**Who it is for**
- Automation teams in plants and technical institutes that try out hand-taught handling and finishing beside people, and move the robot from bench to bench.
- Fixed robots need fences and days of setting up.

**Product**
- A seven-axis arm on a driven, wheeled platform. The arm gives way when someone pushes it, and is taught by hand.
- Ten a year.

**Arm**
- Payload 5 kg including the tool, centred up to 50 mm beyond the tool face.
- Tool face to ISO 9409-1-50-4-M6.
- Reaches 650 mm beyond the platform's front edge over a bench 900 mm high.
- Notices contact without a sensing skin.
- No hose or cable outside where people can catch it.

**When something fails**
- On a stop, or a loss of power or air, arm and load stay up.
- A trapped person can be freed without current.
- Stop functions to PL d.

**Platform**
- Flat indoor floors, dry rooms.
- At least 0.8 m/s.
- Passes a clear opening of 1,000 mm; at most 1,300 mm long.
- At most 160 kg in all.
- 24 V battery: one hour of moves with pauses, with nothing plugged in. For steady work, mains and compressed air at 8 bar are at hand.
- A fitter of 100 kg may kneel on its level top.
- The battery can be reached with the arm in place.

**Cost and making**
- Aim: 45,000 euro to build one, with its share of the tooling.
- Made by a small machine builder. The shop cannot laminate glass fibre, and ten a year do not pay for steel moulds.

---

**1. What 5 kg asks of each joint**

Stretched and level, the tool face is 660 + 391 + 43 = 1,094 mm ahead of the lift axis. The load alone gives 5 × 9.81 × 1.144 = 56 N m. With the arm's weight I estimate 122 N m level, and 131 N m at most a little lower. The elbow needs about 32 N m, and so does the arm roll with the elbow bent square. The wrist needs 5 × 9.81 × 0.093 = 4.6 N m, or 4.7 with the hand's own weight.

**2. Joints that give way**

- *Geared motors throughout.* A size 25 strain wave reducer with a 0.9 N m motor gives 67 N m steadily, about half of what the lift needs. A bigger one would also need a torque sensor to feel a push.
- *Air muscles in pairs, chosen for swing, lift and elbow.* They are soft by nature, and their pressures show contact. A 40 mm muscle pulls 6,000 N. On the lift's 13-tooth sprocket that is 6,000 × 0.0398 = 239 N m when slack, and an estimated 140 N m with the arm level. These three joints need no gearbox or torque sensor, which serves the cost aim.

Seventeen teeth on the lift would ask 90 mm of stroke from 327 mm of free tube, or 28%. I keep below 25%: thirteen teeth ask 69 mm, or 21%. Swing and elbow use 23% and 15%. The lift has 12B-1 chain, the others 08B-1.

A muscle lies square to its sprocket's axis, so for the two rolls it would stand out sideways from the arm. Those axes get hollow strain wave drives: 67 N m against 32 for the arm, and 24 N m against about 3 for the forearm.

**3. Finding room for long muscles**

- The swing pair lies along the platform under a long rear hood.
- The lift pair stands in the column, with 545 mm between turntable and lift shaft. This puts the shoulder 840 mm up.
- The elbow pair fills the upper arm.

The roll axis passes 176 mm above the lift axis. The column's head takes 87 mm of that and the arm's radius 79, which leaves 10 mm. A level upper arm then has its underside at 840 + 176 − 79 = 937 mm, clear of a 900 mm bench. The roll drive sits behind the shoulder and balances part of the arm.

**4. Frames round muscles that swell**

A closed tube would hide ports, chains and valves. Column and upper arm are instead pairs of 12 mm 6061-T6 plates, 72 mm apart, with the valves outside. Bent aluminium webs close them to tubes against side load. The lift muscles swell to 76 mm, so the column's plates are relieved by 4 mm. The elbow's reach 70 mm and need no relief.

Lift and elbow share one shaft design, 35 mm with a 20 mm bore, on two 61907 bearings. With both muscles at full pull each bearing carries 6 kN, close to its static rating of about 6.8 kN. A forearm held out sideways adds 32 / 0.05 = 640 N, which uses up nearly all the rest. On the lift, arm and load add 28 × 9.81 / 2 = 137 N, which leaves nothing for shocks: a cap on the pair's pressures, or a bigger bearing, has to be worked out.

**5. When the air goes**

Trapped air does not hold an arm. Spring-applied brakes sit on the lift (200 N m against 131) and elbow (80 against 32). The arm roll has a 1.2 N m brake ahead of its 100:1 reducer. Seat valves bleed the large muscles, so no charged muscle can throw the arm. A button on the column frees the lift and elbow brakes with tank air and no current; a helper must carry the arm meanwhile. Dropped, it would hit whoever is trapped, so an adjustable choke where the tank's air enters the button frees the brakes gradually. Its setting is to be found by test.

The swing carries no weight, so it has polyurethane buffers and no brake. After a stop a moving arm can still coast into someone, so the swing needs a spring-applied brake on the same button; its size and room have to be worked out.

**6. Lines inside**

Seven hoses and cables rise through the swing shaft. They fill 135 of its bore's 314 mm², or 43%. Guard tubes keep the lines off the fast rotors in both roll drives.

**7. A slim wrist**

Two more geared axes would put weight where it costs most. Three 20 mm muscles tilt the hand on a cardan joint. They give an estimated 5 N m at full tilt against 4.7, which is why a tool must be short.

**8. Staying upright**

Two 200 mm drive wheels stand at the rear and two castors in front. With the arm out sideways, the tipping line passes 229 mm from the swing axis. Arm and load, about 28 kg, tip with 131 − 28 × 9.81 × 0.229 = 68 N m. The floor pan (28 kg) and wheel drives (11 kg) alone hold 28 × 9.81 × 0.27 + 11 × 9.81 × 0.30 = 107 N m. A single front castor would be cheaper, but brings the line to 59 mm.

Each wheel gets 22 N m, or 220 N at the floor.

**9. Skins without moulds**

Large shells are vacuum formed in ABS, which needs only simple tools. Small ones, and those with screw bosses, are printed in PA12. This follows from the cost aim and the ban on laminating. Formed halves part on their widest line, so they leave the tool freely.

**Making**

- Chassis: laser-cut S235 and sawn box tube, welded and painted.
- Column and arm plates, ribs, shoulder and elbow brackets: milled 6061-T6.
- Housings: turned 6061-T6. Shafts: turned C45 with ground seats.
- Deck: 1.5 mm 5052 sheet, rolled down at both ends.
- Stop plates and arm rails: dowel holes reamed together with their mates.
- Bought: muscles, valves, sensors, chains, sprockets, brakes, reducers, motors, bearings, wheels, battery, compressor and safety units.

**Assembly and service**

1. Weld and paint the chassis; fit castors and wheel drives.
2. Fit the swing muscles, then the bench-built swing unit and its chain. Add supply units, valves and tank.
3. Fit bumpers, rear panel, side panels and deck.
4. Build the column round its lift pivot, bolt it on, add muscles and chain, then ties, webs, sleeve and hoods.
5. Build the upper arm on its roll drive and hang it on the shoulder bracket.
6. Add elbow, forearm and wrist. At each stage, thread the lines and tension the chain before its covers go on.
7. Zero sensors, test for leaks, set the release button's choke, try every brake and stop.

Side panels come off sideways with deck and arm in place. The battery is behind the left ones.

**Check against the brief**

The model that follows still lacks the changes asked for here and in sections 4 and 5; all of them hold up its release.

- *Payload:* to be tested, since it rests on estimated muscle pulls. Lift 140 against 122 N m level, and 55 against about 36 at the top; wrist 5 against 4.7, a thin margin: if the maker's pull curves don't bear it out, the wrist needs bigger muscles.
- *Tool face:* met. Cuff and pull links need a flange 76 mm across, but a tool centres on the standard's rim of 63. The flange's front 6 mm are therefore turned down to 63 mm, and the cuff's tie sits behind the step. The pull links' threads end there too, since they would have only 0.5 mm of wall in the turned part.
- *Reach:* met. With the upper arm level and the elbow bent by 25°, the tool face is 1,107 mm ahead of the swing axis and 948 mm up, and the arm stays above the bench. Less 365 mm of platform, that leaves 742 mm against 650.
- *Gives way, notices contact:* to be tested. The two geared rolls follow a hand only under power. Whether their motor current shows a push through 100:1 has to be worked out; if not, they need torque sensors.
- *No outside lines:* met, but for the air hose and charging lead that steady work needs.
- *Arm stays up:* missed in part. Lift, elbow and arm roll are braked. The wrist sinks slowly, and the forearm roll has only its reducer's friction. Both need spring-applied brakes: a small one ahead of the forearm's reducer, and a clamp on each wrist muscle's head, since the cardan has no room among its pull links for brakes of 5 N m. Their room, and their weight on the lift, have to be worked out.
- *Freeing a person:* missed in part. Lift and elbow can be freed, with air in the tank. The arm roll and the wheels stay braked. These and the new forearm brake need hand releases within reach. The wrist's clamps need air from the button, and the button a hand pump for an empty tank, with a check valve so that it need not fill the tank first. Where releases and pump go has to be worked out.
- *PL d:* the safety relay, radio stop and range monitor are rated for it; the whole chain is to be validated. The bumpers are rigid, so the platform relies on its ultrasonic sensors, whose range must still be set against its stopping distance.
- *Speed:* met, 0.98 m/s against 0.8, from 560° a second on 200 mm wheels.
- *Opening and length:* met, about 895 mm against 1,000 and 1,170 against 1,300.
- *Mass:* met by estimate, about 130 kg against 160.
- *One hour on battery:* to be tested. Logic (6 A) and compressor (9 A) leave the drives 15 A on average from 30 Ah. The small compressor is meant only for moves with pauses; how many its air allows in an hour has to be worked out.
- *Steady work:* not shown. The 10 A charging socket leaves the drives 4 A beside the logic. If their average draw proves higher, socket, fuse and leads must grow.
- *Kneeling fitter:* to be tested. A 40 × 12 mm bearer under each side of the deck sees under 120 MPa over its 445 mm span, but the sheet beside it may dent, and the floor pan may sag under its posts. Both need a calculation before release, and if it fails, a wider bearer or ribs under the posts.
- *Battery access:* met, though the panels' lower screws are turned from under the floor pan, 46 mm above the floor.
- *Cost:* not costed; parts, labour and the share of tooling must be priced against 45,000 euro. Muscles without gearboxes, one shaft design for two joints, and formed or printed skins serve it.

design.py (build123d, millimetres) builds the pieces and their assembly, and ends with product, the parts list, where each made piece names the folder of its shop programs. Its other words: bodies: what moves as one, the first standing still; joins: how the copies of a body hold; joints: a tree, each at 0 in the pose drawn; stops: copies that meet at the end of a range; loops: pins that close a linkage; couples: gears, screws, belts and cables; rolls: how it runs on the floor; cables: drawn only; order: each copy with the way it comes from, and how far; show: about six seconds of the product at work; along: threaded on before the wire is fixed; slings: cloth or cord fast to two bodies; yearly: how many are made in a year; spec: the ratings, loads, sizes and flows of such a product; drives: what moves each axis; tools: tool points with their payload; tolerances: datums, sizes and fits that matter, by piece. Part 1 of 6:

FILE: design.py
"""Compliant seven-axis arm, worked by air muscles, on a wheeled platform."""
import contextlib
import functools
from math import acos, asin, atan2, cos, degrees, hypot, pi, radians, sin, sqrt, tan

from build123d import *


SWING, LIFT, ROLL, BEND = 18, 6, 30, 66  # axes 1 to 4, from straight ahead, level and stretched
SHOULDER_HEIGHT = 840
ARM_OFFSET, ARM_LENGTH = 176, 660  # axis 3 above axis 2; axis 4 ahead of axis 2
ARM_ROLL, FOREARM_ROLL, RATIO = 100, 90, 100  # axes 3 and 5 to either side; their reducers
FOREARM_OFFSET, FOREARM_LENGTH = 127, 391  # axis 5 above axis 4; the cardan ahead of axis 4

# Each link's frame: x ahead along the link, y to its left, z up
BASE = Location()
COLUMN = Rot(0, 0, 180 - SWING)
SHOULDER = COLUMN * Pos(0, 0, SHOULDER_HEIGHT) * Rot(0, -LIFT, 0)
DRIVE_3 = SHOULDER * Pos(0, 0, ARM_OFFSET)
ARM = DRIVE_3 * Rot(-ROLL, 0, 0)
ELBOW = ARM * Pos(ARM_LENGTH, 0, 0) * Rot(0, BEND, 0)
FOREARM = ELBOW * Pos(0, 0, FOREARM_OFFSET)
WRIST = FOREARM * Pos(FOREARM_LENGTH, 0, 0)

# ---- Platform skin
WALL, SKIN = 3, 2.5
DECK_TOP, DECK_SHEET = 304, 1.5
DECK_FLAT, DECK_ROLL = (-55, 570), 420  # the deck is flat between these two lines, and curves down at this radius beyond them
DECK_REAR, BODY_SEAM, SILL = 690, 262, 56
CORNER_SEAM = 58  # the corner seams run at 45 degrees, where |y| + x is this
PANEL_INSIDE = 308  # the side panels reach in to here
# Sections of the rim, from the nose round the near side: the deck's edge (x, y), the way out, the bulge's reach,
# how far down it is widest and ends, the reach of the hollow under it and of the foot, and that hollow's height
RIM = [
    (-345, 0, 0, 17, 28, 56, -6, -17, 20),
    (-342, 80, 3, 17, 28, 58, -5, -14, 20),
    (-331, 160, 8, 20, 29, 62, 0, -3, 22),
    (-312, 228, 18, 27, 32, 67, 8, 18, 22),
    (-286, 281, 32, 35, 33, 70, 17, 52, 24),
    (-258, 316, 45, 42, 34, 72, 24, 77, 26),
    (-224, 336, 64, 46, 34, 73, 26, 58, 30),
    (-178, 348, 80, 51, 34, 75, 28, 38, 40),
    (-110, 355, 88, 58, 34, 77, 30, 30, 55),
    (-30, 355, 90, 68, 34, 76, 32, 30, 65),
    (60, 349, 90, 82, 34, 75, 39, 36, 70),
    (160, 339, 90, 98, 34, 75, 50, 46, 70),
    (260, 332, 90, 109, 34, 75, 57, 53, 70),
]
# and on round the wheel arch: the outer edge (x, z), the arch (x, z), the foot (x, z), the bulge's reach, where it is widest
FENDER = [
    (370, 298, 365, 222, 335, 20, 111, 35),
    (490, 297, 445, 216, 390, 20, 112, 38),
    (590, 295, 492, 196, 425, 20, 112, 44),
    (668, 281, 517, 165, 450, 18, 112, 56),
    (714, 238, 530, 128, 468, 14, 112, 62),
    (754, 171, 537, 88, 482, 6, 111, 64),
    (790, 98, 541, 46, 492, -12, 110, 66),
    (815, 10, 543, -5, 498, -45, 109, 68),
]
BUMPER_X, BUMPER_Y, BUMPER_CORNER = -332, 393, 46
BUMPER_LOW, BUMPER_HIGH, BUMPER_END = 44, 115, 46

HOOD_TOP, HOOD_HALF, HOOD_SEAM, HOOD_REAR = 462, 168, 22, 684
HOOD_DRAFT, HOOD_SLOPE, HOOD_EDGE, HOOD_CORNER, HOOD_HOLE, HOOD_SEAT, HOOD_SEAT_DEPTH = 6, 12, 36, 62, 100, 118, 1
TRIM = 7  # black edge strip under and between the hoods
HOOD_FOOT = DECK_TOP + TRIM
# Levels of the front hood: z, how far its nose and its side reach
HOOD_NOSE = [(240, 260, 174), (268, 258, 172), (296, 255, 169), (322, 252, 166.5), (346, 247, 164), (370, 240, 162), (392, 230, 160), (412, 218, 158), (430, 201, 155), (445, 181, 149), (456, 156, 137), (HOOD_TOP, 126, 120)]

# ---- Column and arm skin
SLEEVE_R, COLLAR_R, COLLAR_H = 97, 102, 23
SLEEVE_FOOT, SLEEVE_TOP = 465, 731
HEAD_R, HEAD_HALF, HEAD_CROWN, HEAD_ROUND, HEAD_EDGE = 96, 52, 87, 85, 8
ARM_R, ARM_SEAM, DOME_R = 79, 68, 71
BALL, BALL_R = (-215, -15), 132  # its centre, along and above axis 3
TAIL, TAIL_R = -322, 72  # the small dome behind the ball
COVER_R, COVER_IN, COVER_MID, COVER_LENGTH = 62, 57, 66, 176
CAP_R, CAP_CENTRE, CAP_FLAT, CAP_TILT, CAP_MOUTH, CAP_EDGE = 106, (2, 0, -6), 46, 11, 73, 14
CHEEK_R, CHEEK_WIDE, CHEEK_IN, CHEEK_OUT = 46, 68, 75, 103
ARM_SHAPE = [(ARM_SEAM + 3, ARM_R), (260, 78.3), (420, 76.7), (550, 74.3), (ARM_LENGTH, DOME_R)]  # along, radius
FOREARM_SHAPE = [(66, 49), (120, 52), (175, 54), (225, 52), (270, 48), (320, 45), (372, 43)]

# ---- Chassis
PAN_Z, PAN_T, PAN_HALF, PAN_FRONT, PAN_REAR = 46, 5, 382, -326, 770
FLOOR = PAN_Z + PAN_T
SPINE_Y, SPINE_T, SPINE_LOW, SPINE_HIGH = 78, 5, 204, 272
PLATE = 8
CASTOR_X, CASTOR_Y, CASTOR_H, CASTOR_D, CASTOR_TRAIL = -185, 235, 128, 100, 35
WHEEL_X, WHEEL_Y, WHEEL_D, WHEEL_W, MOTOR_Y = 400, 305, 200, 50, 268
TUBE, OUTRIGGER_X = 40, (320, 480)
BEAM = (60, 40, 600)  # wide, high, long
PAD_Z, PAD_T = 104, 12
ANCHOR_X = 670
TANK_X, TANK_FEET, TANK_D, TANK_L = 385, 240, 140, 430
BEARER_Y, BEARER_X, BEARER = 236, (-54, 568), (40, 12)  # a bar under each ledge of the deck, which bears a kneeling person: wide, thick
POST_X, DECK_SCREW_X = (-42, 80, 525), (122, 370)
POSTS = [(x, side * BEARER_Y) for x in POST_X for side in (-1, 1)]
BRACKET_X, BRACKET_Y = -148, 268

# ---- Muscle joints 1, 2 and 4. In a pivot's frame z is the shaft, toward its flange, and x points along the muscles
# Roller chains ISO 606: pitch, roller, pin, width between the inner plates, plate (thick, high), width over the pins, width of a tooth
CHAINS = {
    "08B-1": dict(pitch=12.7, roller=8.51, pin=4.45, inner=7.75, plate=(1.7, 11), wide=17, tooth=7.2),
    "12B-1": dict(pitch=19.05, roller=12.07, pin=5.72, inner=11.68, plate=(1.9, 16), wide=22.7, tooth=11.1),
}
SHAFT_D, SHAFT_BORE, COLLAR_D, FLANGE_D, FLANGE_PCD = 35, 20, 40, 60, 48
KEY_W, KEY_H, KEY_L, KEY_ANGLES = 10, 8, 36, (90, 270)  # DIN 6885 A
HUB, HUB_D, SHIM_T = 10, 50, 1  # HUB: from the teeth's middle to the wire drum, and that drum's width
NUT_D, NUT_T = 30, 7  # locknut DIN 981 KM6
BLOCK_Z, BLOCK_D, BLOCK_PCD, BLOCK_PILOT = 20, 88, 73, 62
CHEEK_Z, CHEEK_T = 36, 12
# The brakes of axes 2 and 4 lie round the bearing at the shaft's nut end: outside, bore, the face that is screwed on, the circle of its screws and their number
BRAKE_Z, DISC_Z = 13, (15.5, 18.5)
SLEEVE_D, SLEEVE_FLANGE = 63, 3  # the slim bearing block inside the elbow's brake
JOINT_BRAKES = {
    "lift": dict(od=142, bore=BLOCK_D, face=CHEEK_Z, pcd=112, bolts=8),
    "bend": dict(od=112, bore=SLEEVE_D, face=CHEEK_Z - SLEEVE_FLANGE, pcd=BLOCK_PCD, bolts=4),
}
BRACKET_Z, SOCKET, SOCKET_D = 76, 3, FLANGE_D + 0.1  # the link's bracket: its inner face, and the socket that the flange sits in
SWING_Z, TABLE_Z, TABLE_T, TABLE_D = 224, 275, 20, 148
HOUSING_H, HOUSING_PCD = 88, 124
ANCHOR_T = 25
CARRIER_3, CARRIER_5 = -170, 22  # the roll drives, along their links
# chain; teeth; travel from the pose; how the shaft is turned; the stop lever's reach; the nearest that a muscle's head comes; the muscles' anchor face
MUSCLE_JOINTS = {
    "swing": dict(chain="08B-1", teeth=17, travel=(SWING - 90, SWING + 90), key=180 - SWING, lever=66, near=60, anchor=ANCHOR_X),
    "lift": dict(chain="12B-1", teeth=13, travel=(LIFT - 60, LIFT + 40), key=180, lever=68, near=82, anchor=SHOULDER_HEIGHT - TABLE_Z - TABLE_T),
    "bend": dict(chain="08B-1", teeth=16, travel=(BEND - 150, BEND), key=270 - BEND, lever=56, near=80, anchor=ARM_LENGTH - CARRIER_3 - 38 - ANCHOR_T),
}
PIVOT_1 = Pos(0, 0, SWING_Z)
PIVOT_2 = COLUMN * Plane((0, 0, SHOULDER_HEIGHT), x_dir=(0, 0, -1), z_dir=(0, 1, 0)).location
PIVOT_4 = ARM * Plane((ARM_LENGTH, 0, 0), x_dir=(-1, 0, 0), z_dir=(0, -1, 0)).location
# Muscles by bore: stud, neck (across, long), union nut (across flats, long) and how it is turned, membrane as drawn and when a quarter shorter,
# thread in the head, the angle of its two ports, the jam nut under its foot
MUSCLES = {
    40: dict(stud=(12, 21), neck=(26, 20), nut=(52, 55), turn=0, tube=54, full=80, eye=(10, 34), ports=40, jam=6),
    20: dict(stud=(10, 20), neck=(18, 16), nut=(27, 30), turn=30, tube=28, full=40, eye=(6, 12), ports=75, jam=0),
}
BRAID = 25  # the angle of the fibres in a slack muscle
HOSE_ELBOW, SEAT_VALVE = (8, 7), (18, 26)  # in the port of a wrist muscle: reach, across; in that of a large one: across, long
TENSIONER = 32  # from a muscle's head to the chain's end pin
GRIP = 9  # how far the tube reaches into a union nut
RIB_Z, RIB_R, RIB_T = (575, 719), 91, 10
REAR_RIB, REAR_RIB_T, BULKHEAD, BULKHEAD_T, RAIL_HALF = 81, 10, 525, 15, 22
VALVE, VALVE_HOLES = (76, 34, 20), 56
BOARD, BOARD_HOLES, BOARD_LIFT = (120, 40, 1.6), (112, 32), 6
PLUG_ROW, PLUG_H, VALVE_PLUGS, SENSOR_PLUGS, WRIST_PLUG = 14.5, 6, (-42, -30, -18), (18, 30, 42), -34  # sockets on the valve board

# ---- Roll drives 3 and 5. In a drive's frame z is the axis, toward the output, from the carrier's front face
DRIVES = {
    25: dict(od=110, pcd=102, screw=4, out=85, out_pcd=77, long=40, ring=25, cup=62, shaft=25, bore=19, guard=(18, 16), bearing=37, stator=(69, 43, 26), case=(84, 76, 36), cap=12, carrier=20, brake=22),
    17: dict(od=80, pcd=74, screw=3, out=60, out_pcd=54, long=32, ring=20, cup=44, shaft=20, bore=15.5, guard=(14, 12), bearing=32, stator=(50, 31, 20), case=(63, 56, 29), cap=11, carrier=14, brake=0),
}
ROLL_3 = DRIVE_3 * Plane((CARRIER_3, 0, 0), x_dir=(0, 1, 0), z_dir=(1, 0, 0)).location
ROLL_5 = FOREARM * Plane((CARRIER_5, 0, 0), x_dir=(0, 1, 0), z_dir=(1, 0, 0)).location
BRACKET_T = {25: 18, 17: 14}
BALL_RIB_T = 8

# ---- Forearm and wrist
WRIST_ANCHOR, WRIST_PLATE_T, WRIST_CIRCLE, ROD_CIRCLE = 105, 14, 26, 28
WRIST_HEAD, WRIST_TRAVEL = 332, (-17.5, 15.5)  # the muscles' heads with the hand straight, and their way from there
WRIST_STROKE = WRIST_TRAVEL[1] - WRIST_TRAVEL[0]
WRIST_PITCH, WRIST_YAW = 35, 45  # each by itself; together the muscles' stroke keeps the hand within about 40
FORK_W, FORK_GAP, FORK_T, FORK_THROAT, FORK_L = 30, 18, 16, 18, 29
SPIDER_T, SPIDER_RIM, TOOL_T, TOOL_D = 13, 20, 14, 76
TOOL_RIM, TOOL_STEP = 63, 8  # the tool flange's turned front: across, and how far from the back it begins


# ==== Features that many pieces share
UP, DOWN = (Align.CENTER, Align.CENTER, Align.MIN), (Align.CENTER, Align.CENTER, Align.MAX)
FLIP = Rot(180, 0, 0)
THREAD = {2.5: 0.45, 3: 0.5, 4: 0.7, 5: 0.8, 6: 1, 8: 1.25, 10: 1.5, 12: 1.75}  # ISO coarse
CLEAR = {3: 3.4, 4: 4.5, 5: 5.5, 6: 6.6, 8: 9, 10: 11}
TIGHT = 0.006  # off the radius of a bearing's seat, M7
PILOT, PASS = 2.3, 3.4  # for tapping screws ST2.9
CLINCH = {4: (5.4, 7.9), 5: (6.4, 8.7)}  # self-clinching nuts: hole, body
INSERT_D, INSERT_L = 4, 4  # heat-set inserts M3
WELL = 8  # hole for a well nut M4
PANEL_HOLE = 22.5  # for buttons and bulkhead fittings M22


def at(x, y, z=0, out=(0, 0, 1)):
    """A place on a face; its z points out of the face."""
    return Plane((x, y, z), z_dir=out).location


def polar(r, angle):
    return r * cos(radians(angle)), r * sin(radians(angle))


def circle(pcd, angles, z=0, out=1):
    return [at(*polar(pcd / 2, a), z, (0, 0, out)) for a in angles]


def radial(r, angles, z=0):
    return [at(*polar(r, a), z, (*polar(1, a), 0)) for a in angles]


def evenly(count, start=0):
    return [start + 360 * k / count for k in range(count)]


def both_sides(angles):
    return [*angles, *[180 - a for a in angles]]


def lifted(places, by):
    return [p * Pos(0, 0, by) for p in places]


def within(frame, places):
    return [frame * p for p in places]


def spun(profile):
    """The solid of a profile of (radius, z) about z."""
    with BuildPart() as part:
        with BuildSketch(Plane.XZ):
            Polygon(*profile, align=None)
        revolve(axis=Axis.Z)
    return part.part


def ring(inner, outer, z0, z1):
    return spun([(inner / 2, z0), (outer / 2, z0), (outer / 2, z1), (inner / 2, z1)])


def sleeve(inner, outer, z0, z1, edge=0.5):
    """The profile of a ring whose outside edges are broken."""
    return [(inner / 2, z0), (outer / 2 - edge, z0), (outer / 2, z0 + edge), (outer / 2, z1 - edge), (outer / 2 - edge, z1), (inner / 2, z1)]


def prism(points, z0, z1):
    with BuildPart() as part:
        with BuildSketch(Plane.XY.offset(z0)):
            Polygon(*points, align=None)
        extrude(amount=z1 - z0, dir=(0, 0, 1))
    return part.part


def block(x0, x1, y0, y1, z0, z1):
    return Solid.make_box(x1 - x0, y1 - y0, z1 - z0, Plane((x0, y0, z0)))


def cut(places, tool):
    add([p * tool for p in places], mode=Mode.SUBTRACT)


def drill(places, d, depth, above=0):
    """Plain holes, into the face at each place."""
    cut(places, ring(0, d, -depth, above))


def tap(places, d, depth, above=0):
    """Blind tapped holes; the tap drill runs on for three pitches."""
    core, end = (d - THREAD[d]) / 2, -depth - 3 * THREAD[d]
    cut(places, spun([(0, above), (d / 2, above), (d / 2, -depth), (core, -depth), (core, end), (0, end - core * tan(radians(31)))]))


def counterbore(places, d, depth, head, sunk):
    cut(places, spun([(0, 0), (head / 2, 0), (head / 2, -sunk), (CLEAR[d] / 2, -sunk), (CLEAR[d] / 2, -depth), (0, -depth)]))


def inside_corners(sketch):
    """The corners that a cutter cannot reach into."""
    face, corners = sketch.face(), []
    for vertex in face.outer_wire().vertices():
        u, v = [e % 0 if (e @ 0 - Vector(vertex)).length < 1e-4 else -(e % 1) for e in face.edges() if e.distance_to(vertex) < 1e-4]
        if u.get_angle(v) < 168 and not face.is_inside(Vector(vertex) + (u + v).normalized() * 0.3):
            corners.append(vertex)
    return corners


def turns(corners):
    """The way into each corner of a line, and the way out."""
    ways = [(Vector(b) - Vector(a)).normalized() for a, b in zip(corners, corners[1:])]
    return list(zip([ways[0], *ways], [*ways, ways[-1]]))


def beside(corners, t):
    """The line that runs t to the left."""
    return [tuple(Vector(c) + Vector(-(u + v).Y, (u + v).X) * t / (1 + u.dot(v)))[:2] for c, (u, v) in zip(corners, turns(corners))]


def sheet_side(corners, t, radius):
    """The side view of a bent sheet: corners run along the face that lies to the right of the metal."""
    with BuildSketch() as side:
        other = beside(corners, t)
        Polygon(*corners, *other[::-1], align=None)
        for corner, twin, (u, v) in list(zip(corners, other, turns(corners)))[1:-1]:
            left = u.cross(v).Z > 0
            fillet(side.vertices().sort_by_distance(Vector(corner))[0], radius + t * left)
            fillet(side.vertices().sort_by_distance(Vector(twin))[0], radius + t * (not left))
    return side.sketch.face()


def bent(corners, t, radius, half):
    """A bent sheet whose side view lies in x and z."""
    return Solid.extrude(Plane.XZ.offset(half) * sheet_side(corners, t, radius), (0, 2 * half, 0))


# ==== Standard parts
def screw(d, length, head, key):
    tip = min(0.12 * d, 0.6)
    with BuildPart() as part:
        add(spun([(0, -length), (d / 2 - tip, -length), (d / 2, tip - length), (d / 2, 0), *head, (0, head[-1][1])]))
        with BuildSketch(Plane.XY.offset(head[-1][1])):
            RegularPolygon(key / 2, 6, major_radius=False)
        extrude(amount=-0.55 * head[-1][1], mode=Mode.SUBTRACT)
    return part.part


@functools.cache
def cap_screw(d, length):  # ISO 4762
    across, key = {3: (5.5, 2.5), 4: (7, 3), 5: (8.5, 4), 6: (10, 5), 8: (13, 6)}[d]
    return screw(d, length, [(across / 2, 0), (across / 2, 0.9 * d), (0.45 * across, d)], key)


@functools.cache
def button_screw(d, length):  # ISO 7380
    across, key = {3: (5.7, 2), 4: (7.6, 2.5), 5: (9.5, 3)}[d]
    return screw(d, length, [(across / 2, 0), (across / 2, 0.08 * d), (0.45 * across, 0.22 * d), (0.34 * across, 0.42 * d), (0.23 * across, 0.55 * d)], key)


@functools.cache
def tapping_screw(length):  # ST2.9, pan head
    with BuildPart() as part:
        add(spun([(0, -length), (0.3, -length), (1.45, 2.3 - length), (1.45, 0), (2.75, 0), (2.75, 1.4), (1.8, 2.4), (0, 2.4)]))
        with Locations(Pos(0, 0, 1.1), Pos(0, 0, 1.1) * Rot(0, 0, 90)):
            Box(2.6, 0.7, 2, align=UP, mode=Mode.SUBTRACT)
    return part.part


def hex_nut(d, flats, high):
    with BuildPart() as part:
        with BuildSketch():
            RegularPolygon(flats / 2, 6, major_radius=False)
            if d:
                Circle(d / 2, mode=Mode.SUBTRACT)
        extrude(amount=high)
        edge = min(0.12 * high, 0.08 * flats)
        add(spun([(0, 0), (flats / 2, 0), (0.59 * flats, edge), (0.59 * flats, high - edge), (flats / 2, high), (0, high)]), mode=Mode.INTERSECT)
    return part.part


def dowel(d, length):  # ISO 2338
    return spun(sleeve(0, d, 0, length, 0.1 * d))


def clinch_nut(d):
    hole, body = CLINCH[d]
    return spun([(d / 2, -0.9), (hole / 2, -0.9), (hole / 2, 0), (body / 2, 0), (body / 2, 2), (d / 2, 2)])


def make_well_nut():
    """Rubber, with a brass thread in its far end. Its flange lies between deck and panel; its screw has swollen it under the panel."""
    r = WELL / 2
    return spun([(2.1, 0), (5.5, 0), (5.5, -2.2), (r + 0.1, -2.2), (r + 0.1, -4.6), (r + 0.7, -6), (r + 0.7, -7), (r, -9), (r, -12), (r - 0.4, -13), (2, -13), (2, -7), (2.1, -7)])


def inner_ring(bore, outside, width):
    r, land = bore / 2, (bore + 0.32 * (outside - bore)) / 2
    return spun([(r, 0.4), (r + 0.4, 0), (land, 0), (land, width), (r + 0.4, width), (r, width - 0.4)])


def outer_ring(bore, outside, width):
    """With its balls and seals."""
    inside, land = (bore + 0.32 * (outside - bore)) / 2 + 0.05, (outside - 0.3 * (outside - bore)) / 2
    return spun([(inside, 0.3), (land, 0.3), (land, 0), (outside / 2 - 0.4, 0), (outside / 2, 0.4), (outside / 2, width - 0.4), (outside / 2 - 0.4, width), (land, width), (land, width - 0.3), (inside, width - 0.3)])


def female(d, places, depth):
    return [{"male": False, "d": d, "pitch": THREAD[d], "from": tuple(p.position), "to": tuple((p * Pos(0, 0, -depth)).position)} for p in places]


def male(d, z0, z1, pitch=None):
    return [{"male": True, "d": d, "pitch": pitch or THREAD[d], "from": (0, 0, z0), "to": (0, 0, z1)}]


# ==== The platform's skin
def deck_slope(x):
    """Degrees by which the deck rises toward the rear."""
    return degrees(asin((max(DECK_FLAT[0] - x, 0) + min(DECK_FLAT[1] - x, 0)) / DECK_ROLL))


def deck_z(x):
    return DECK_TOP - DECK_ROLL * (1 - cos(radians(deck_slope(x))))


def under_deck(x, depth):
    return deck_z(x) - depth / cos(radians(deck_slope(x)))


def smooth(net):
    """The cubic curve that a net of points draws."""
    return Edge.make_bspline(net, [0] * 3 + list(range(len(net) - 2)) + [len(net) - 3] * 3, 3)


def rim_section(row, side=-1, sideways=False):
    """The inside of the body at one row of RIM: flange under the deck, bulge, hollow, wall. A panel that is drawn sideways has draft on its flange."""
    x, y, way, bulge, widest, ends, hollow, foot, soft = row
    out, under = Vector(-cos(radians(way)), side * sin(radians(way))), DECK_SHEET + WALL + (1.8 if sideways else 1.4)
    edge, draft = Vector(x, side * y, under_deck(x, under)), 0.03 + 0.04 * out.X**2 if sideways else sin(radians(way)) ** 4 * 0.03
    flange = [Vector(p.X, p.Y, under_deck(p.X, under) - draft * r) for r in (min(-70, x + 235), -20, 0.3 * bulge) for p in [edge + out * r]]
    drop = edge.Z - flange[-1].Z
    net = [(0.85 * bulge, drop + 0.25 * widest), (1.04 * bulge, widest), (bulge, ends - 14), ((bulge + hollow) / 2, ends), (hollow, ends + 0.3 * soft),
           (0.75 * hollow + 0.25 * foot, ends + soft), (foot, (ends + soft + edge.Z - 20) / 2), (foot, edge.Z - 20)]
    return smooth(flange + [edge + out * r - Vector(0, 0, s) for r, s in net])


def fender_section(row):
    """The same at one row of FENDER, where the section leans round the wheel arch."""
    *corners, bulge, widest = row
    edge, arch, foot = (Vector(x, -RIM[-1][1], z) for x, z in zip(corners[::2], corners[1::2]))
    down, on, wall = (arch - edge).normalized(), foot - arch, RIM[-1][7]
    net = [(edge - down * 2.1, -70), (edge - down * 0.6, -20), (edge + down, 0.3 * bulge), (edge + down * 0.25 * widest, 0.85 * bulge), (edge + down * widest, 1.04 * bulge),
           (arch - down * 14, bulge), (arch, (bulge + wall) / 2), (arch + on * 0.11, wall + 1), (arch + on * 0.36, wall), (arch + on * 0.68, wall), (foot, wall)]
    return smooth([p - Vector(0, r, 0) for p, r in net])


@functools.cache
def rim_face(part):
    """The inside of the "nose" or of the near "side"."""
    sections = {"nose": [rim_section(r, 1) for r in RIM[7:0:-1]] + [rim_section(r) for r in RIM[:8]],
                "side": [rim_section(r, sideways=True) for r in RIM[3:]] + [fender_section(r) for r in FENDER]}[part]
    return Shell.make_loft([Wire([s]) for s in sections]).faces()[0]


@functools.cache
def rim_sheet(part, inner=0, outer=WALL, span=(0, 1), rows=56, columns=48):
    """The sheet that lies on that face, from inner to outer."""
    face = rim_face(part)
    out = 1 if face.normal_at(0.45, 0.5).dot(face.position_at(0.45, 0.5) - Vector(0, 0, 150)) > 0 else -1
    grid = [[(face.position_at(i / columns, v), face.normal_at(i / columns, v) * out) for i in range(columns + 1)] for k in range(rows + 1) for v in [span[0] + (span[1] - span[0]) * k / rows]]
    skins = [Shell.make_loft([Wire([Edge.make_spline([p + n * d for p, n in row], parameters=list(range(columns + 1)))]) for row in grid]).faces()[0] for d in (inner, outer)]
    rims = [Face.make_surface_from_curves(a, b) for a, b in zip(skins[0].edges(), skins[1].edges())]
    return Solid(Shell(skins + rims)).fix()


def corner_plan(side, gap):
    """Two points of a corner seam in plan, moved back by gap."""
    return [(CORNER_SEAM + gap - y, side * y) for y in (PANEL_INSIDE, 500)]


def on_deck(x, y, depth=0):
    """A place on the deck, or so far under its top."""
    return Pos(x, y, deck_z(x)) * Rot(0, -deck_slope(x), 0) * Pos(0, 0, -depth)


NOSE_SCREWS = [on_deck(x, side * y) for x, y in ((-324, 160), (-292, 255)) for side in (-1, 1)] + [on_deck(-335, 0)]
PANEL_SPOTS = {"side panel": ((-140, 340), (124, 331)), "fender": ((290, 322), (450, 322))}
NOSE_BACK = CORNER_SEAM - PANEL_INSIDE - 1


def panel_screws(panel, side):
    return [on_deck(x, side * y) for x, y in PANEL_SPOTS[panel]]


RIM_SCREWS = [p for panel in PANEL_SPOTS for side in (-1, 1) for p in panel_screws(panel, side)]


def make_nose():
    with BuildPart() as nose:
        add(rim_sheet("nose"))
        add(prism(corner_plan(-1, -1) + corner_plan(1, -1)[::-1], BUMPER_HIGH + 1, HOOD_TOP), mode=Mode.INTERSECT)
        drill(NOSE_SCREWS, WELL, 12)
    return nose.part


SIDE_PLAN = corner_plan(-1, 1) + [(BODY_SEAM - 1, -500), (BODY_SEAM - 1, -PANEL_INSIDE)]


def bumper_notch():
    with BuildSketch(Plane.XZ.offset(PANEL_INSIDE - 10)) as notch:
        with Locations((BUMPER_END + 5.5, BUMPER_HIGH + 2)):
            RectangleRounded(BUMPER_END - BUMPER_X + 40, BUMPER_HIGH - SILL + 18, 10.5, align=Align.MAX)
    return notch.sketch


@functools.cache
def make_left_side_panel():
    with BuildPart() as panel:
        add(rim_sheet("side"))
        add(prism(SIDE_PLAN, SILL, HOOD_TOP), mode=Mode.INTERSECT)
        extrude(bumper_notch(), 200, dir=(0, -1, 0), mode=Mode.SUBTRACT)
        drill(panel_screws("side panel", -1), WELL, 12)
    return panel.part


def make_right_side_panel():
    with BuildPart() as panel:
        add(mirror(make_left_side_panel(), Plane.XZ, mode=Mode.PRIVATE))
    return panel.part


@functools.cache
def make_left_fender():
    with BuildPart() as fender:
        add(rim_sheet("side"))
        add(block(BODY_SEAM + 1, 900, -500, -PANEL_INSIDE, SILL, HOOD_TOP), mode=Mode.INTERSECT)
        drill(panel_screws("fender", -1), WELL, 12)
    return fender.part


def make_right_fender():
    with BuildPart() as fender:
        add(mirror(make_left_fender(), Plane.XZ, mode=Mode.PRIVATE))
    return fender.part


def deck_sheet(top, bottom):
    """What lies between two heights over the deck's curve."""
    with BuildPart() as part:
        with BuildSketch(Plane.XZ):
            with BuildLine():
                ends = []
                for high in (top, bottom):
                    a, b, c, d = [(p.X, p.Z) for x in (RIM[0][0] - 15, *DECK_FLAT, DECK_REAR + 20) for p in [on_deck(x, 0, -high).position]]
                    RadiusArc(a, b, DECK_ROLL + high)
                    Line(b, c)
                    RadiusArc(c, d, DECK_ROLL + high)
                    ends.append((a, d))
                Line(ends[0][0], ends[1][0])
                Line(ends[0][1], ends[1][1])
            make_face()
        extrude(amount=BUMPER_Y, both=True)
    return part.part


def hood_side(x, side, sunk=0):
    """A place on the hood's sloping side, where a bracket holds it."""
    return at(x, side * (HOOD_HALF - sunk - (HOOD_SCREW - TRIM) * tan(radians(HOOD_DRAFT))), DECK_TOP + HOOD_SCREW, (0, side * cos(radians(HOOD_DRAFT)), sin(radians(HOOD_DRAFT))))


HOOD_SCREW, HOOD_BRACKET_FOOT, DECK_OPENING, DECK_TIE = 26, 17, (-112, 640, 132), 140
FRONT_HOOD_SCREWS = [hood_side(-12, side, 3) for side in (-1, 1)]
REAR_HOOD_SCREWS = [hood_side(x, side) for x in (90, 460) for side in (-1, 1)]
HOOD_BRACKETS = [Pos(p.position.X, p.position.Y, DECK_TOP) * Rot(0, 0, 90 if p.position.Y > 0 else -90) * Pos((HOOD_SCREW - TRIM) * tan(radians(HOOD_DRAFT)) - WALL / cos(radians(HOOD_DRAFT)), 0)
                 for p in FRONT_HOOD_SCREWS + REAR_HOOD_SCREWS]
HOOD_BRACKET_SCREWS = [p * at(-HOOD_BRACKET_FOOT, 0, -DECK_SHEET, (0, 0, -1)) for p in HOOD_BRACKETS]
HOOD_NOSE_SCREW, LUG_SCREW = at(-256, 0, 285, (-1, 0, 0)), on_deck(-230, 0, DECK_SHEET) * FLIP
TAIL_LUG_X, TAIL_LUG_HALF = 608, 12
HOOD_TAIL_SCREWS = [hood_side(TAIL_LUG_X, side) for side in (-1, 1)]
TAIL_LUG_Y = HOOD_TAIL_SCREWS[1].position.Y - WALL / cos(radians(HOOD_DRAFT)) - TAIL_LUG_HALF
TAIL_LUG_SCREWS = [on_deck(TAIL_LUG_X, side * TAIL_LUG_Y, DECK_SHEET) * FLIP for side in (-1, 1)]
REAR_TOP_SCREWS = [on_deck(DECK_REAR - 14, y) for y in (-215, 215)]
DECK_SCREWS, BRACKET_SCREWS = [on_deck(x, side * BEARER_Y) for x in DECK_SCREW_X for side in (-1, 1)], [on_deck(BRACKET_X, side * BRACKET_Y) for side in (-1, 1)]


def make_deck():
    edge = [(x, -y) for x, y, *_ in RIM]
    with BuildPart() as plan:
        with BuildSketch() as outline:
            with BuildLine():
                Spline([(x, -y) for x, y in edge[:0:-1]] + edge, tangents=((-1, 0), (1, 0)))
                Polyline(edge[-1], (DECK_REAR, edge[-1][1]), (DECK_REAR, -edge[-1][1]), (edge[-1][0], -edge[-1][1]))
            make_face()
            fillet(outline.vertices().group_by(Axis.X)[-1], 45)
            with Locations((DECK_OPENING[0], 0)):
                RectangleRounded(DECK_OPENING[1] - DECK_OPENING[0], 2 * DECK_OPENING[2], 60, align=(Align.MIN, Align.CENTER), mode=Mode.SUBTRACT)
            with Locations((DECK_TIE, 0)):
                Rectangle(24, 2 * DECK_OPENING[2] + 10)
        extrude(amount=HOOD_TOP)
    top = [(face & plan.part) for face in deck_sheet(0, -DECK_SHEET).faces() if face.normal_at().Z > 0.8]
    with BuildPart() as deck:
        thicken(Shell([f for part in top for f in part.faces()]), -DECK_SHEET)
        drill(DECK_SCREWS + BRACKET_SCREWS, CLEAR[5], 5, 1)
        drill(NOSE_SCREWS + RIM_SCREWS + HOOD_BRACKET_SCREWS + REAR_TOP_SCREWS, CLEAR[4], 5, 1)
        drill([LUG_SCREW] + TAIL_LUG_SCREWS, PASS, 5, 1)
    return deck.part


@functools.cache
def rear_hood_body(inset, below=0):
    foot, high = HOOD_FOOT - below, HOOD_TOP - inset
    half = [HOOD_HALF - inset / cos(radians(HOOD_DRAFT)) - (z - HOOD_FOOT) * tan(radians(HOOD_DRAFT)) for z in (foot, high)]
    with BuildPart() as hood:
        with BuildSketch(Plane.YZ.offset(-40)):
            Polygon((-half[0], foot), (half[0], foot), (half[1], high), (-half[1], high), align=None)
        extrude(amount=HOOD_REAR + 100)
        split(bisect_by=Plane((HOOD_REAR, 0, HOOD_FOOT), z_dir=(-cos(radians(HOOD_SLOPE)), 0, -sin(radians(HOOD_SLOPE)))).offset(inset))
        fillet([e for e in hood.edges() if e.center().X > HOOD_REAR / 2 + 100 and foot + 9 < e.center().Z < high - 9], HOOD_CORNER - inset)
        fillet(hood.edges().group_by(Axis.Z)[-1].sort_by(Axis.X)[1:], HOOD_EDGE - inset)
    return hood.part


def make_rear_hood():
    with BuildPart() as hood:
        add(rear_hood_body(0))
        add(rear_hood_body(WALL, 5), mode=Mode.SUBTRACT)
        split(bisect_by=Plane.YZ.offset(HOOD_SEAM + TRIM / 2))
        Cylinder(HOOD_HOLE, 2 * HOOD_TOP + 10, mode=Mode.SUBTRACT)
        drill([at(0, 0, HOOD_TOP)], 2 * HOOD_SEAT, HOOD_SEAT_DEPTH, 1)
        drill(REAR_HOOD_SCREWS, CLEAR[4], 6, 1)
        drill(HOOD_TAIL_SCREWS, PASS, 6, 1)
    return hood.part


def hood_level(z, nose, half):
    back = HOOD_SEAM + 10
    side = [(back, -half, z), (-0.1 * nose, -half, z), (-0.4 * nose, -half, z), (-0.78 * nose, -0.84 * half, z), (-1.015 * nose, -0.34 * half, z)]
    curve = smooth(side + [(x, -y, z) for x, y, z in side[::-1]])
    return Wire([curve, Edge.make_line(curve @ 1, curve @ 0)])


@functools.cache
def front_hood_body(inset):
    rows = [Vector(nose, half, z) for z, nose, half in HOOD_NOSE]
    leans = [atan2(a.X - b.X, b.Z - a.Z) for a, b in zip([rows[0], *rows], [*rows[1:], rows[-1]])]
    return Solid.make_loft([hood_level(r.Z - inset * sin(lean), r.X - inset * cos(lean), r.Y - inset * max(cos(lean), 1 - sin(lean) ** 16)) for r, lean in zip(rows, leans[:-1] + [pi / 2])])


def make_front_hood():
    with BuildPart() as hood:
        add(front_hood_body(0))
        add(block(-300, HOOD_SEAM - TRIM / 2, -200, 200, 0, HOOD_TOP + 5), mode=Mode.INTERSECT)
        add(front_hood_body(WALL + 0.5), mode=Mode.SUBTRACT)
        add(deck_sheet(TRIM, -120), mode=Mode.SUBTRACT)
        Cylinder(HOOD_HOLE, 2 * HOOD_TOP + 10, mode=Mode.SUBTRACT)
        drill([at(0, 0, HOOD_TOP)], 2 * HOOD_SEAT, HOOD_SEAT_DEPTH, 1)
        add([p * ring(0, 14, -WALL, 1) for p in FRONT_HOOD_SCREWS])
        drill(FRONT_HOOD_SCREWS, 9, 0, 6)
        drill(FRONT_HOOD_SCREWS, CLEAR[4], 6)
        add(HOOD_NOSE_SCREW * ring(0, 12, -WALL - 1, 0))
        drill([HOOD_NOSE_SCREW], 7, 0, 6)
        drill([HOOD_NOSE_SCREW], PASS, 6)
    return hood.part


def make_hood_lug():  # it holds the hood's nose to the deck
    front = HOOD_NOSE_SCREW.position + (WALL + 1, 0, 0)
    with BuildPart() as lug:
        add(block(front.X, front.X + 30, -6, 6, front.Z - 50, front.Z + 6))
        add(deck_sheet(0, -120), mode=Mode.SUBTRACT)
        drill([HOOD_NOSE_SCREW, LUG_SCREW], PILOT, 12)
    return lug.part


def make_tail_lug():  # it holds the hood's rear corner where the deck curves down, and serves either side
    level, lean = DECK_TOP + HOOD_SCREW, tan(radians(HOOD_DRAFT))
    side = [(TAIL_LUG_HALF - up * lean, level + up) for up in (-40, 7)]
    with BuildPart() as lug:
        with BuildSketch(Plane.YZ.offset(TAIL_LUG_X)):
            Polygon(*side, *[(-y, z) for y, z in side[::-1]], align=None)
        extrude(amount=7, both=True)
        add(deck_sheet(0, -120), mode=Mode.SUBTRACT)
        drill([Pos(0, -way * TAIL_LUG_Y) * p for way, p in zip((-1, 1), HOOD_TAIL_SCREWS)], PILOT, 13)
        drill([on_deck(TAIL_LUG_X, 0, DECK_SHEET) * FLIP], PILOT, 12)
    return lug.part


def make_front_trim():
    with BuildPart() as trim:
        add(front_hood_body(-1.5))
        add(deck_sheet(TRIM, 0), mode=Mode.INTERSECT)
        add(front_hood_body(WALL), mode=Mode.SUBTRACT)
        split(bisect_by=Plane.YZ.offset(HOOD_SEAM), keep=Keep.BOTTOM)
    return trim.part


def make_rear_trim():  # a strip that follows the hood and the deck, drawn as fitted
    with BuildPart() as trim:
        add(rear_hood_body(-1.5, 30))
        add(rear_hood_body(WALL - 0.5, 35), mode=Mode.SUBTRACT)
        add(block(HOOD_SEAM + 0.5, PAN_REAR, -200, 200, 0, HOOD_FOOT), mode=Mode.INTERSECT)
        add(deck_sheet(0, -120), mode=Mode.SUBTRACT)
    return trim.part


def make_seam_trim():
    with BuildPart() as trim:
        add(rear_hood_body(-1))
        add(rear_hood_body(WALL + 2, 5), mode=Mode.SUBTRACT)
        add(block(HOOD_SEAM - TRIM / 2, HOOD_SEAM + TRIM / 2, HOOD_HOLE - 2, 200, HOOD_FOOT + 0.5, HOOD_TOP + 5), mode=Mode.INTERSECT)
    return trim.part


HOOD_BRACKET = [(-HOOD_BRACKET_FOOT - 9, 0), (TRIM * tan(radians(HOOD_DRAFT)), 0), (-(HOOD_SCREW + 2) * tan(radians(HOOD_DRAFT)), HOOD_SCREW + 9)]
HOOD_NUTS = [at(-HOOD_BRACKET_FOOT, 0, 2), HOOD_BRACKETS[0].inverse() * FRONT_HOOD_SCREWS[0] * Pos(0, 0, -WALL - 2) * FLIP]


def make_hood_bracket():
    with BuildPart() as bracket:
        add(bent(HOOD_BRACKET, 2, 2, 10))
        drill(HOOD_NUTS, CLINCH[4][0], 3, 1)
    return bracket.part


REAR_LIP = on_deck(DECK_REAR - 14, 0, DECK_SHEET + 0.15)
REAR_PANEL = [(PAN_REAR - 32, BUMPER_LOW), (800, BUMPER_LOW), *[tuple((REAR_LIP * Pos(run, 0)).position)[::2] for run in (14, -11)]]
REAR_NUTS = [Pos(0, p.position.Y) * REAR_LIP * Pos(0, 0, -2) * FLIP for p in REAR_TOP_SCREWS]
REAR_SCREWS = [at(PAN_REAR - 16, y, BUMPER_LOW, (0, 0, -1)) for y in (-270, -90, 90, 270)]


def on_rear_panel(y, up):
    foot, way = Vector(REAR_PANEL[1][0], y, BUMPER_LOW), Vector(REAR_PANEL[2][0] - REAR_PANEL[1][0], 0, REAR_PANEL[2][1] - BUMPER_LOW).normalized()
    return Plane(foot + way * up, x_dir=(0, 1, 0), z_dir=(way.Z, 0, -way.X)).location


REAR_UNITS = {"stop": on_rear_panel(-145, 195), "reset": on_rear_panel(-200, 195), "charge": on_rear_panel(-210, 125), "air": on_rear_panel(210, 125), "drain": on_rear_panel(270, 125)}
MAIN_SWITCH, SWITCH_BODY, SWITCH_NECK, SWITCH_STUDS = on_rear_panel(-256, 195), (56, 56, 40), 25, (-14, 14)
SWITCH_SCREWS = [at(x, y) for x in (-22, 22) for y in (-22, 22)]
REAR_SONAR_Y, REAR_WINDOW = (180, 0, -180), (60, 44)


def make_rear_panel():
    with BuildPart() as panel:
        add(bent(REAR_PANEL, 2, 3, PANEL_INSIDE - 2))
        drill(REAR_SCREWS, CLEAR[5], 2)
        drill(REAR_UNITS.values(), PANEL_HOLE, 2)
        drill([MAIN_SWITCH], SWITCH_NECK + 1, 2)
        drill(within(MAIN_SWITCH, SWITCH_SCREWS), CLEAR[4], 2)
        cut([on_rear_panel(y, 40) * Pos(0, 0, -2) for y in REAR_SONAR_Y], plate(*REAR_WINDOW, 2, [], 4))
        drill(REAR_NUTS, CLINCH[4][0], 3, 1)
    return panel.part


BUMPER_T, BUMPER_LIP = 2, 42
BUMPER = [(BUMPER_LIP, BUMPER_LOW), (0, BUMPER_LOW), (0, BUMPER_HIGH), (14, BUMPER_HIGH)][::-1]
WINDOWS, WINDOW = [124 * k for k in range(-2, 3)], (68, 42)
FRONT_HALF, SIDE_HALF = BUMPER_Y - BUMPER_CORNER, (BUMPER_END - BUMPER_X - BUMPER_CORNER) / 2
FRONT_BUMPER = Pos(BUMPER_X, 0, 0)
SIDE_BUMPERS = [Pos(BUMPER_END - SIDE_HALF, side * BUMPER_Y, 0) * Rot(0, 0, -side * 90) for side in (-1, 1)]
FRONT_BOLTS = [at(28, y, BUMPER_LOW, (0, 0, -1)) for y in (-310, -62, 62, 310)]
SIDE_BOLTS = [at(28, y, BUMPER_LOW, (0, 0, -1)) for y in (-130, 0, 130)]
BUMPER_MID = (BUMPER_LOW + BUMPER_HIGH) / 2 + 1


def make_front_bumper():
    with BuildPart() as bumper:
        add(bent(BUMPER, BUMPER_T, 2, FRONT_HALF))
        with BuildSketch(Plane.YZ):
            with Locations([(y, BUMPER_MID) for y in WINDOWS]):
                RectangleRounded(*WINDOW, 4)
                with GridLocations(WINDOW[0] + 22, 36, 2, 2):
                    Circle(2)
            with Locations((0, BUMPER_MID)), GridLocations(648, 36, 2, 2):
                Circle(2)
        extrude(amount=BUMPER_T, mode=Mode.SUBTRACT)
        drill(FRONT_BOLTS, CLEAR[5], BUMPER_T)
    return bumper.part


def make_side_bumper():
    with BuildPart() as bumper:
        add(bent(BUMPER, BUMPER_T, 2, SIDE_HALF))
        with BuildSketch(Plane.YZ):
            with Locations((0, BUMPER_MID)):
                Ellipse(87, 23)
                for across in (186, 254):
                    with GridLocations(across, 36, 2, 2):
                        Circle(2)
        extrude(amount=BUMPER_T, mode=Mode.SUBTRACT)
        drill(SIDE_BOLTS, CLEAR[5], BUMPER_T)
    return bumper.part


# A corner's frame: x points out over the cut corner
CORNERS = [Pos(BUMPER_X + BUMPER_CORNER / 2, side * (BUMPER_Y - BUMPER_CORNER / 2), 0) * Rot(0, 0, side * 135) for side in (-1, 1)]
CORNER_HALF, COWL_R, COWL_H = BUMPER_CORNER / sqrt(2) - 1, 28, 46
CORNER_SCREWS = [at(x, 0, PAN_Z, (0, 0, -1)) for x in (-13, -25)]
COWL_SCREW, TONGUE_X, COWL_TONGUE = at(-1, 6, BUMPER_HIGH + 22, (1, 0, 0)), -4, [(4, BUMPER_HIGH), (10, BUMPER_HIGH + 15), (10, BUMPER_HIGH + 28)]
COWL_SCREWS = [COWL_SCREW, Pos(0, -2 * COWL_SCREW.position.Y) * COWL_SCREW]  # left, right


def make_bumper_corner():
    with BuildPart() as corner:
        add(prism([(0, -CORNER_HALF), (0, CORNER_HALF), (-32, CORNER_HALF - 16.5), (-32, 16.5 - CORNER_HALF)], FLOOR, BUMPER_HIGH))
        add(prism([(0, -CORNER_HALF), (0, CORNER_HALF), (-4, CORNER_HALF - 4), (-4, 4 - CORNER_HALF)], BUMPER_LOW, FLOOR))
        for side in (-1, 1):  # room for the bumpers' upper lips
            add(prism([(0.1, side * CORNER_HALF), (-11, side * (CORNER_HALF - 11)), (-40, side * (CORNER_HALF + 18))], BUMPER_LOW, BUMPER_HIGH), mode=Mode.SUBTRACT)
        with BuildSketch(Plane.YZ.offset(TONGUE_X)):  # the tongue for the cowl, waisted so that the side panel passes
            Polygon(*COWL_TONGUE, *[(-y, z) for y, z in COWL_TONGUE[::-1]], align=None)
        extrude(amount=5, dir=(-1, 0, 0))
        drill(lifted(CORNER_SCREWS, -PAN_T) + COWL_SCREWS, PILOT, 14)
    return corner.part


@functools.cache
def make_left_corner_cowl():
    with BuildPart() as cowl:
        with BuildSketch(Plane.YZ.offset(-1)):
            with Locations((0, BUMPER_HIGH + COWL_H - COWL_R)):
                Circle(COWL_R)
                Rectangle(2 * COWL_R, 60, align=(Align.CENTER, Align.MAX))
        extrude(amount=-52)
        fillet(cowl.faces().sort_by(Axis.X)[-1].edges().sort_by(Axis.Z)[1:], 5)
        split(bisect_by=Plane.XY.offset(BUMPER_HIGH))
        add(block(-60, 0, -0.6, 0.6, 0, HOOD_TOP) - block(-60, -2.2, -1, 1, 0, BUMPER_HIGH + COWL_H - 4) - block(-60, -5, -1, 1, 0, BUMPER_HIGH + COWL_H - 1.2), mode=Mode.SUBTRACT)  # the corner seam runs on over it, as a groove
        half, top = [size + 0.3 for size in COWL_TONGUE[-1]]
        add(block(-60, TONGUE_X, -half, half, BUMPER_HIGH, top), mode=Mode.SUBTRACT)
        drill([COWL_SCREW], PASS, 5)
    with BuildPart() as fitted:
        add(CORNERS[0] * cowl.part)
        add(rim_sheet("side", -3, WALL + 1.2, (0.01, 0.2), 12), mode=Mode.SUBTRACT)
        add(fitted.solids().sort_by(Axis.X)[0], mode=Mode.REPLACE)
    return fitted.part


def make_right_corner_cowl():
    with BuildPart() as cowl:
        add(mirror(make_left_corner_cowl(), Plane.XZ, mode=Mode.PRIVATE))
    return cowl.part


ANGLE, ANGLE_T, ANGLE_L = (20, 40), 3, 226
ANGLES = [Pos(x, side * y, FLOOR) * Rot(0, 0, 90 + side * 90) for side in (-1, 1) for x, y in ((160, 385.05), (WHEEL_X, 384.75))]
ANGLE_SCREWS = [at(side * (ANGLE_L / 2 - 10), 12, -PAN_T, (0, 0, -1)) for side in (-1, 1)]
ANGLE_NUTS = [at(p.position.X, p.position.Y, ANGLE_T) for p in ANGLE_SCREWS]


def make_panel_angle():
    with BuildPart() as angle:
        with BuildSketch(Plane.YZ):
            Rectangle(ANGLE[0], ANGLE_T, align=Align.MIN)
            Rectangle(ANGLE_T, ANGLE[1], align=Align.MIN)
        extrude(amount=ANGLE_L / 2, both=True)
        drill(ANGLE_NUTS, CLINCH[5][0], ANGLE_T)
    return angle.part

# ==== Chassis and what stands on it
# Units with a foot at each end: length, width, height, place
UNITS = {
    "battery": (168, 197, 170, Pos(192, -205, FLOOR) * Rot(0, 0, 90)),
    "compressor": (170, 110, 150, Pos(196, 205, FLOOR) * Rot(0, 0, 90)),
    "service": (130, 50, 150, Pos(0, 200, FLOOR) * Rot(0, 0, 90)),
    "computer": (170, 130, 52, Pos(640, 200, FLOOR) * Rot(0, 0, 90)),
    "fuses": (110, 62, 40, Pos(591, -163, FLOOR) * Rot(0, 0, 90)),
    "contactor": (50, 44, 64, Pos(590, -290, FLOOR) * Rot(0, 0, 90)),
    "relay": (100, 45, 100, Pos(670, -294, FLOOR) * Rot(0, 0, 90)),
    "converter": (90, 60, 30, Pos(670, -160, FLOOR) * Rot(0, 0, 90)),
    "main fuse": (50, 26, 28, Pos(45, -205, FLOOR) * Rot(0, 0, 90)),
    "charge fuse": (44, 20, 24, Pos(5, -205, FLOOR) * Rot(0, 0, 90)),
    "drive fuses": (84, 50, 40, Pos(528, -162, FLOOR) * Rot(0, 0, 90)),
    "receiver": (90, 36, 60, Pos(580, -358, FLOOR)),
    "precharge": (50, 30, 44, Pos(535, -294, FLOOR) * Rot(0, 0, 90)),
    "monitor": (70, 28, 60, Pos(722, 90, FLOOR) * Rot(0, 0, 90)),
    "compressor relay": (44, 28, 40, Pos(100, 150, FLOOR) * Rot(0, 0, 90)),
    "inlet": (70, 40, 100, Pos(540, 165, FLOOR) * Rot(0, 0, 90)),
}
# Studs for the lugs of the 16 mm2 cores, along the unit
STUDS = {"battery": (-60, 60), "main fuse": (-15, 15), "fuses": (-42, -16, 16, 42), "contactor": (-14, 14), "drive fuses": (-20, 20)}
FOOT_T, DRIP_HOLE = 3, 10
# Range sensors: behind the right side bumper's window, the front bumper's five and the left one's, and three behind the rear panel
SIDE_SONARS = [Pos(-160, side * (BUMPER_Y - 30), FLOOR) * Rot(0, 0, -side * 90) for side in (1, -1)]
SONARS = [SIDE_SONARS[0], *[Pos(BUMPER_X + 30, y, FLOOR) for y in WINDOWS[::-1]], SIDE_SONARS[1], *[Pos(PAN_REAR - 20, y, FLOOR) * Rot(0, 0, 180) for y in REAR_SONAR_Y]]
SONAR_FOOT = 3.5
SONAR_SCREWS = [at(4, y, SONAR_FOOT) for y in (-27, 27)]


def terminal_row(unit):
    """How far to one side a unit's terminal strip lies; its studs lie as far to the other."""
    return UNITS[unit][1] / 4 if unit in STUDS and unit != "main fuse" else 0


def lug_stud(high):
    """With its nut and the lug's insulating cap."""
    return spun([(0, 0), (8, 0), (8, high - 3), (5, high), (0, high)])


def feet(unit):
    length, width = UNITS[unit][:2]
    return [at(side * (length / 2 + 9), y, FOOT_T) for side in (-1, 1) for y in ((-width / 2 + 20, width / 2 - 20) if width > 100 else (0,))]


def make_unit(unit):
    length, width, high, _ = UNITS[unit]
    with BuildPart() as part:
        Box(length + 36, width, FOOT_T, align=UP)
        if unit == "compressor":  # motor, crank case, finned cylinder
            Box(length - 50, 60, 20, align=UP)
            with Locations(Pos(0, 0, 56) * Rot(0, 90, 0)):
                Cylinder(42, length)
            with Locations((length / 2 - 35, 0, 56)):
                Cylinder(24, high - 56, align=UP)
                with Locations([(0, 0, z) for z in range(50, 92, 8)]):
                    Box(64, 64, 3, align=UP)
        elif unit == "service":  # shut-off valve, filter bowl, regulator
            Box(length, 6, high - 50, align=UP)
            with Locations((0, 0, 70)):
                Box(length, width - 8, 42, align=UP)
                with Locations((-40, 0), (40, 0)):
                    Cylinder(17, high - 70, align=UP)
                Cylinder(19, 60, align=DOWN)
        elif unit == "inlet":  # a check valve under each outer port, and the separator's bowl, which drips through the pan
            with Locations((0, width / 2 - 2, 0)):
                Box(length, 4, high - 10, align=UP)
            with Locations((0, 0, high - 30)):
                Box(length, width, 30, align=UP)
                Cylinder(15, high - 45, align=DOWN)
            drill([at(0, 0, FOOT_T)], DRIP_HOLE, FOOT_T)
        else:  # a case with its terminal strip and its studs
            add(plate(length, width, high - 8, [], 4))
            with Locations((0, terminal_row(unit))):
                Box(0.7 * length, 12, high - 8 * (unit == "main fuse"), align=UP)
            for along in STUDS.get(unit, ()):
                add(Pos(along, -terminal_row(unit)) * lug_stud(high))
        drill(feet(unit), CLEAR[5], FOOT_T)
    return part.part


def make_range_sensor():
    with BuildPart() as sensor:
        with Locations((4, 0, 0)):
            Box(18, 66, SONAR_FOOT, align=UP)
            Box(18, 42, 46, align=UP)
        with Locations([at(-5, y, BUMPER_MID - FLOOR, (-1, 0, 0)) for y in (-10, 10)]):
            Cylinder(8, 8, align=UP)
        drill(SONAR_SCREWS, CLEAR[4], SONAR_FOOT)
    return sensor.part


def make_floor_pan():
    cut_corner = BUMPER_CORNER - 5
    with BuildPart() as pan:
        with BuildSketch(Plane.XY.offset(PAN_Z)):
            side = [(PAN_FRONT, PAN_HALF - cut_corner + 6), (PAN_FRONT + cut_corner - 6, PAN_HALF), (PAN_REAR - 90, PAN_HALF), (PAN_REAR, PANEL_INSIDE - 10)]
            Polygon(*[(x, -y) for x, y in side], *side[::-1], align=None)
            with Locations((CASTOR_X, -CASTOR_Y), (CASTOR_X, CASTOR_Y)):
                Circle(92, mode=Mode.SUBTRACT)
            with Locations((WHEEL_X, -PAN_HALF), (WHEEL_X, PAN_HALF)):
                RectangleRounded(186, 2 * (PAN_HALF - WHEEL_Y) + WHEEL_W + 8, 6, mode=Mode.SUBTRACT)
            with Locations((WHEEL_X, -195), (WHEEL_X, 195)):
                RectangleRounded(70, 150, 15, mode=Mode.SUBTRACT)  # cooling air for the motors
            Circle(40, mode=Mode.SUBTRACT)
        extrude(amount=PAN_T)
        for unit, (*_, place) in UNITS.items():
            drill(within(place, feet(unit)), 5, 10)
        drill([p * s for p in SONARS for s in SONAR_SCREWS], 4, 10)
        drill([UNITS["inlet"][3]], DRIP_HOLE + 4, 10)
        drill(REAR_SCREWS + SENSOR_BRACKET_SCREWS + within(FRONT_BUMPER, FRONT_BOLTS) + [p * s for p in SIDE_BUMPERS for s in SIDE_BOLTS], 5, 10)
        drill([p * s for p in ANGLES for s in ANGLE_SCREWS] + [at(x, y, FLOOR) for x, y in POSTS], CLEAR[5], 10)
        drill([p * s for p in CORNERS for s in CORNER_SCREWS], PASS, 10)
    return pan.part


def on_spine(side, x, z, turn=0):
    """A place on the outer face of a spine plate; its x points to the rear."""
    return Plane((x, side * (SPINE_Y + SPINE_T), z), x_dir=(1, 0, 0), z_dir=(0, side, 0)).location * Rot(0, 0, turn)


SERVO, SERVO_HOLES = (58, 46, 16), [at(x, y, 3) for x, y in ((-25, -19), (25, 19))]
VALVE_SCREWS = [at(x, 0, VALVE[2]) for x in (-VALVE_HOLES / 2, VALVE_HOLES / 2)]
BOARD_POSTS = [at(x * BOARD_HOLES[0] / 2, y * BOARD_HOLES[1] / 2) for x in (-1, 1) for y in (-1, 1)]
SWING_VALVES = [on_spine(side, 560, 222) for side in (1, -1)]
WHEEL_SERVOS = [on_spine(side, WHEEL_X, 215) for side in (-1, 1)]
BASE_BOARD = on_spine(1, 600, 150)
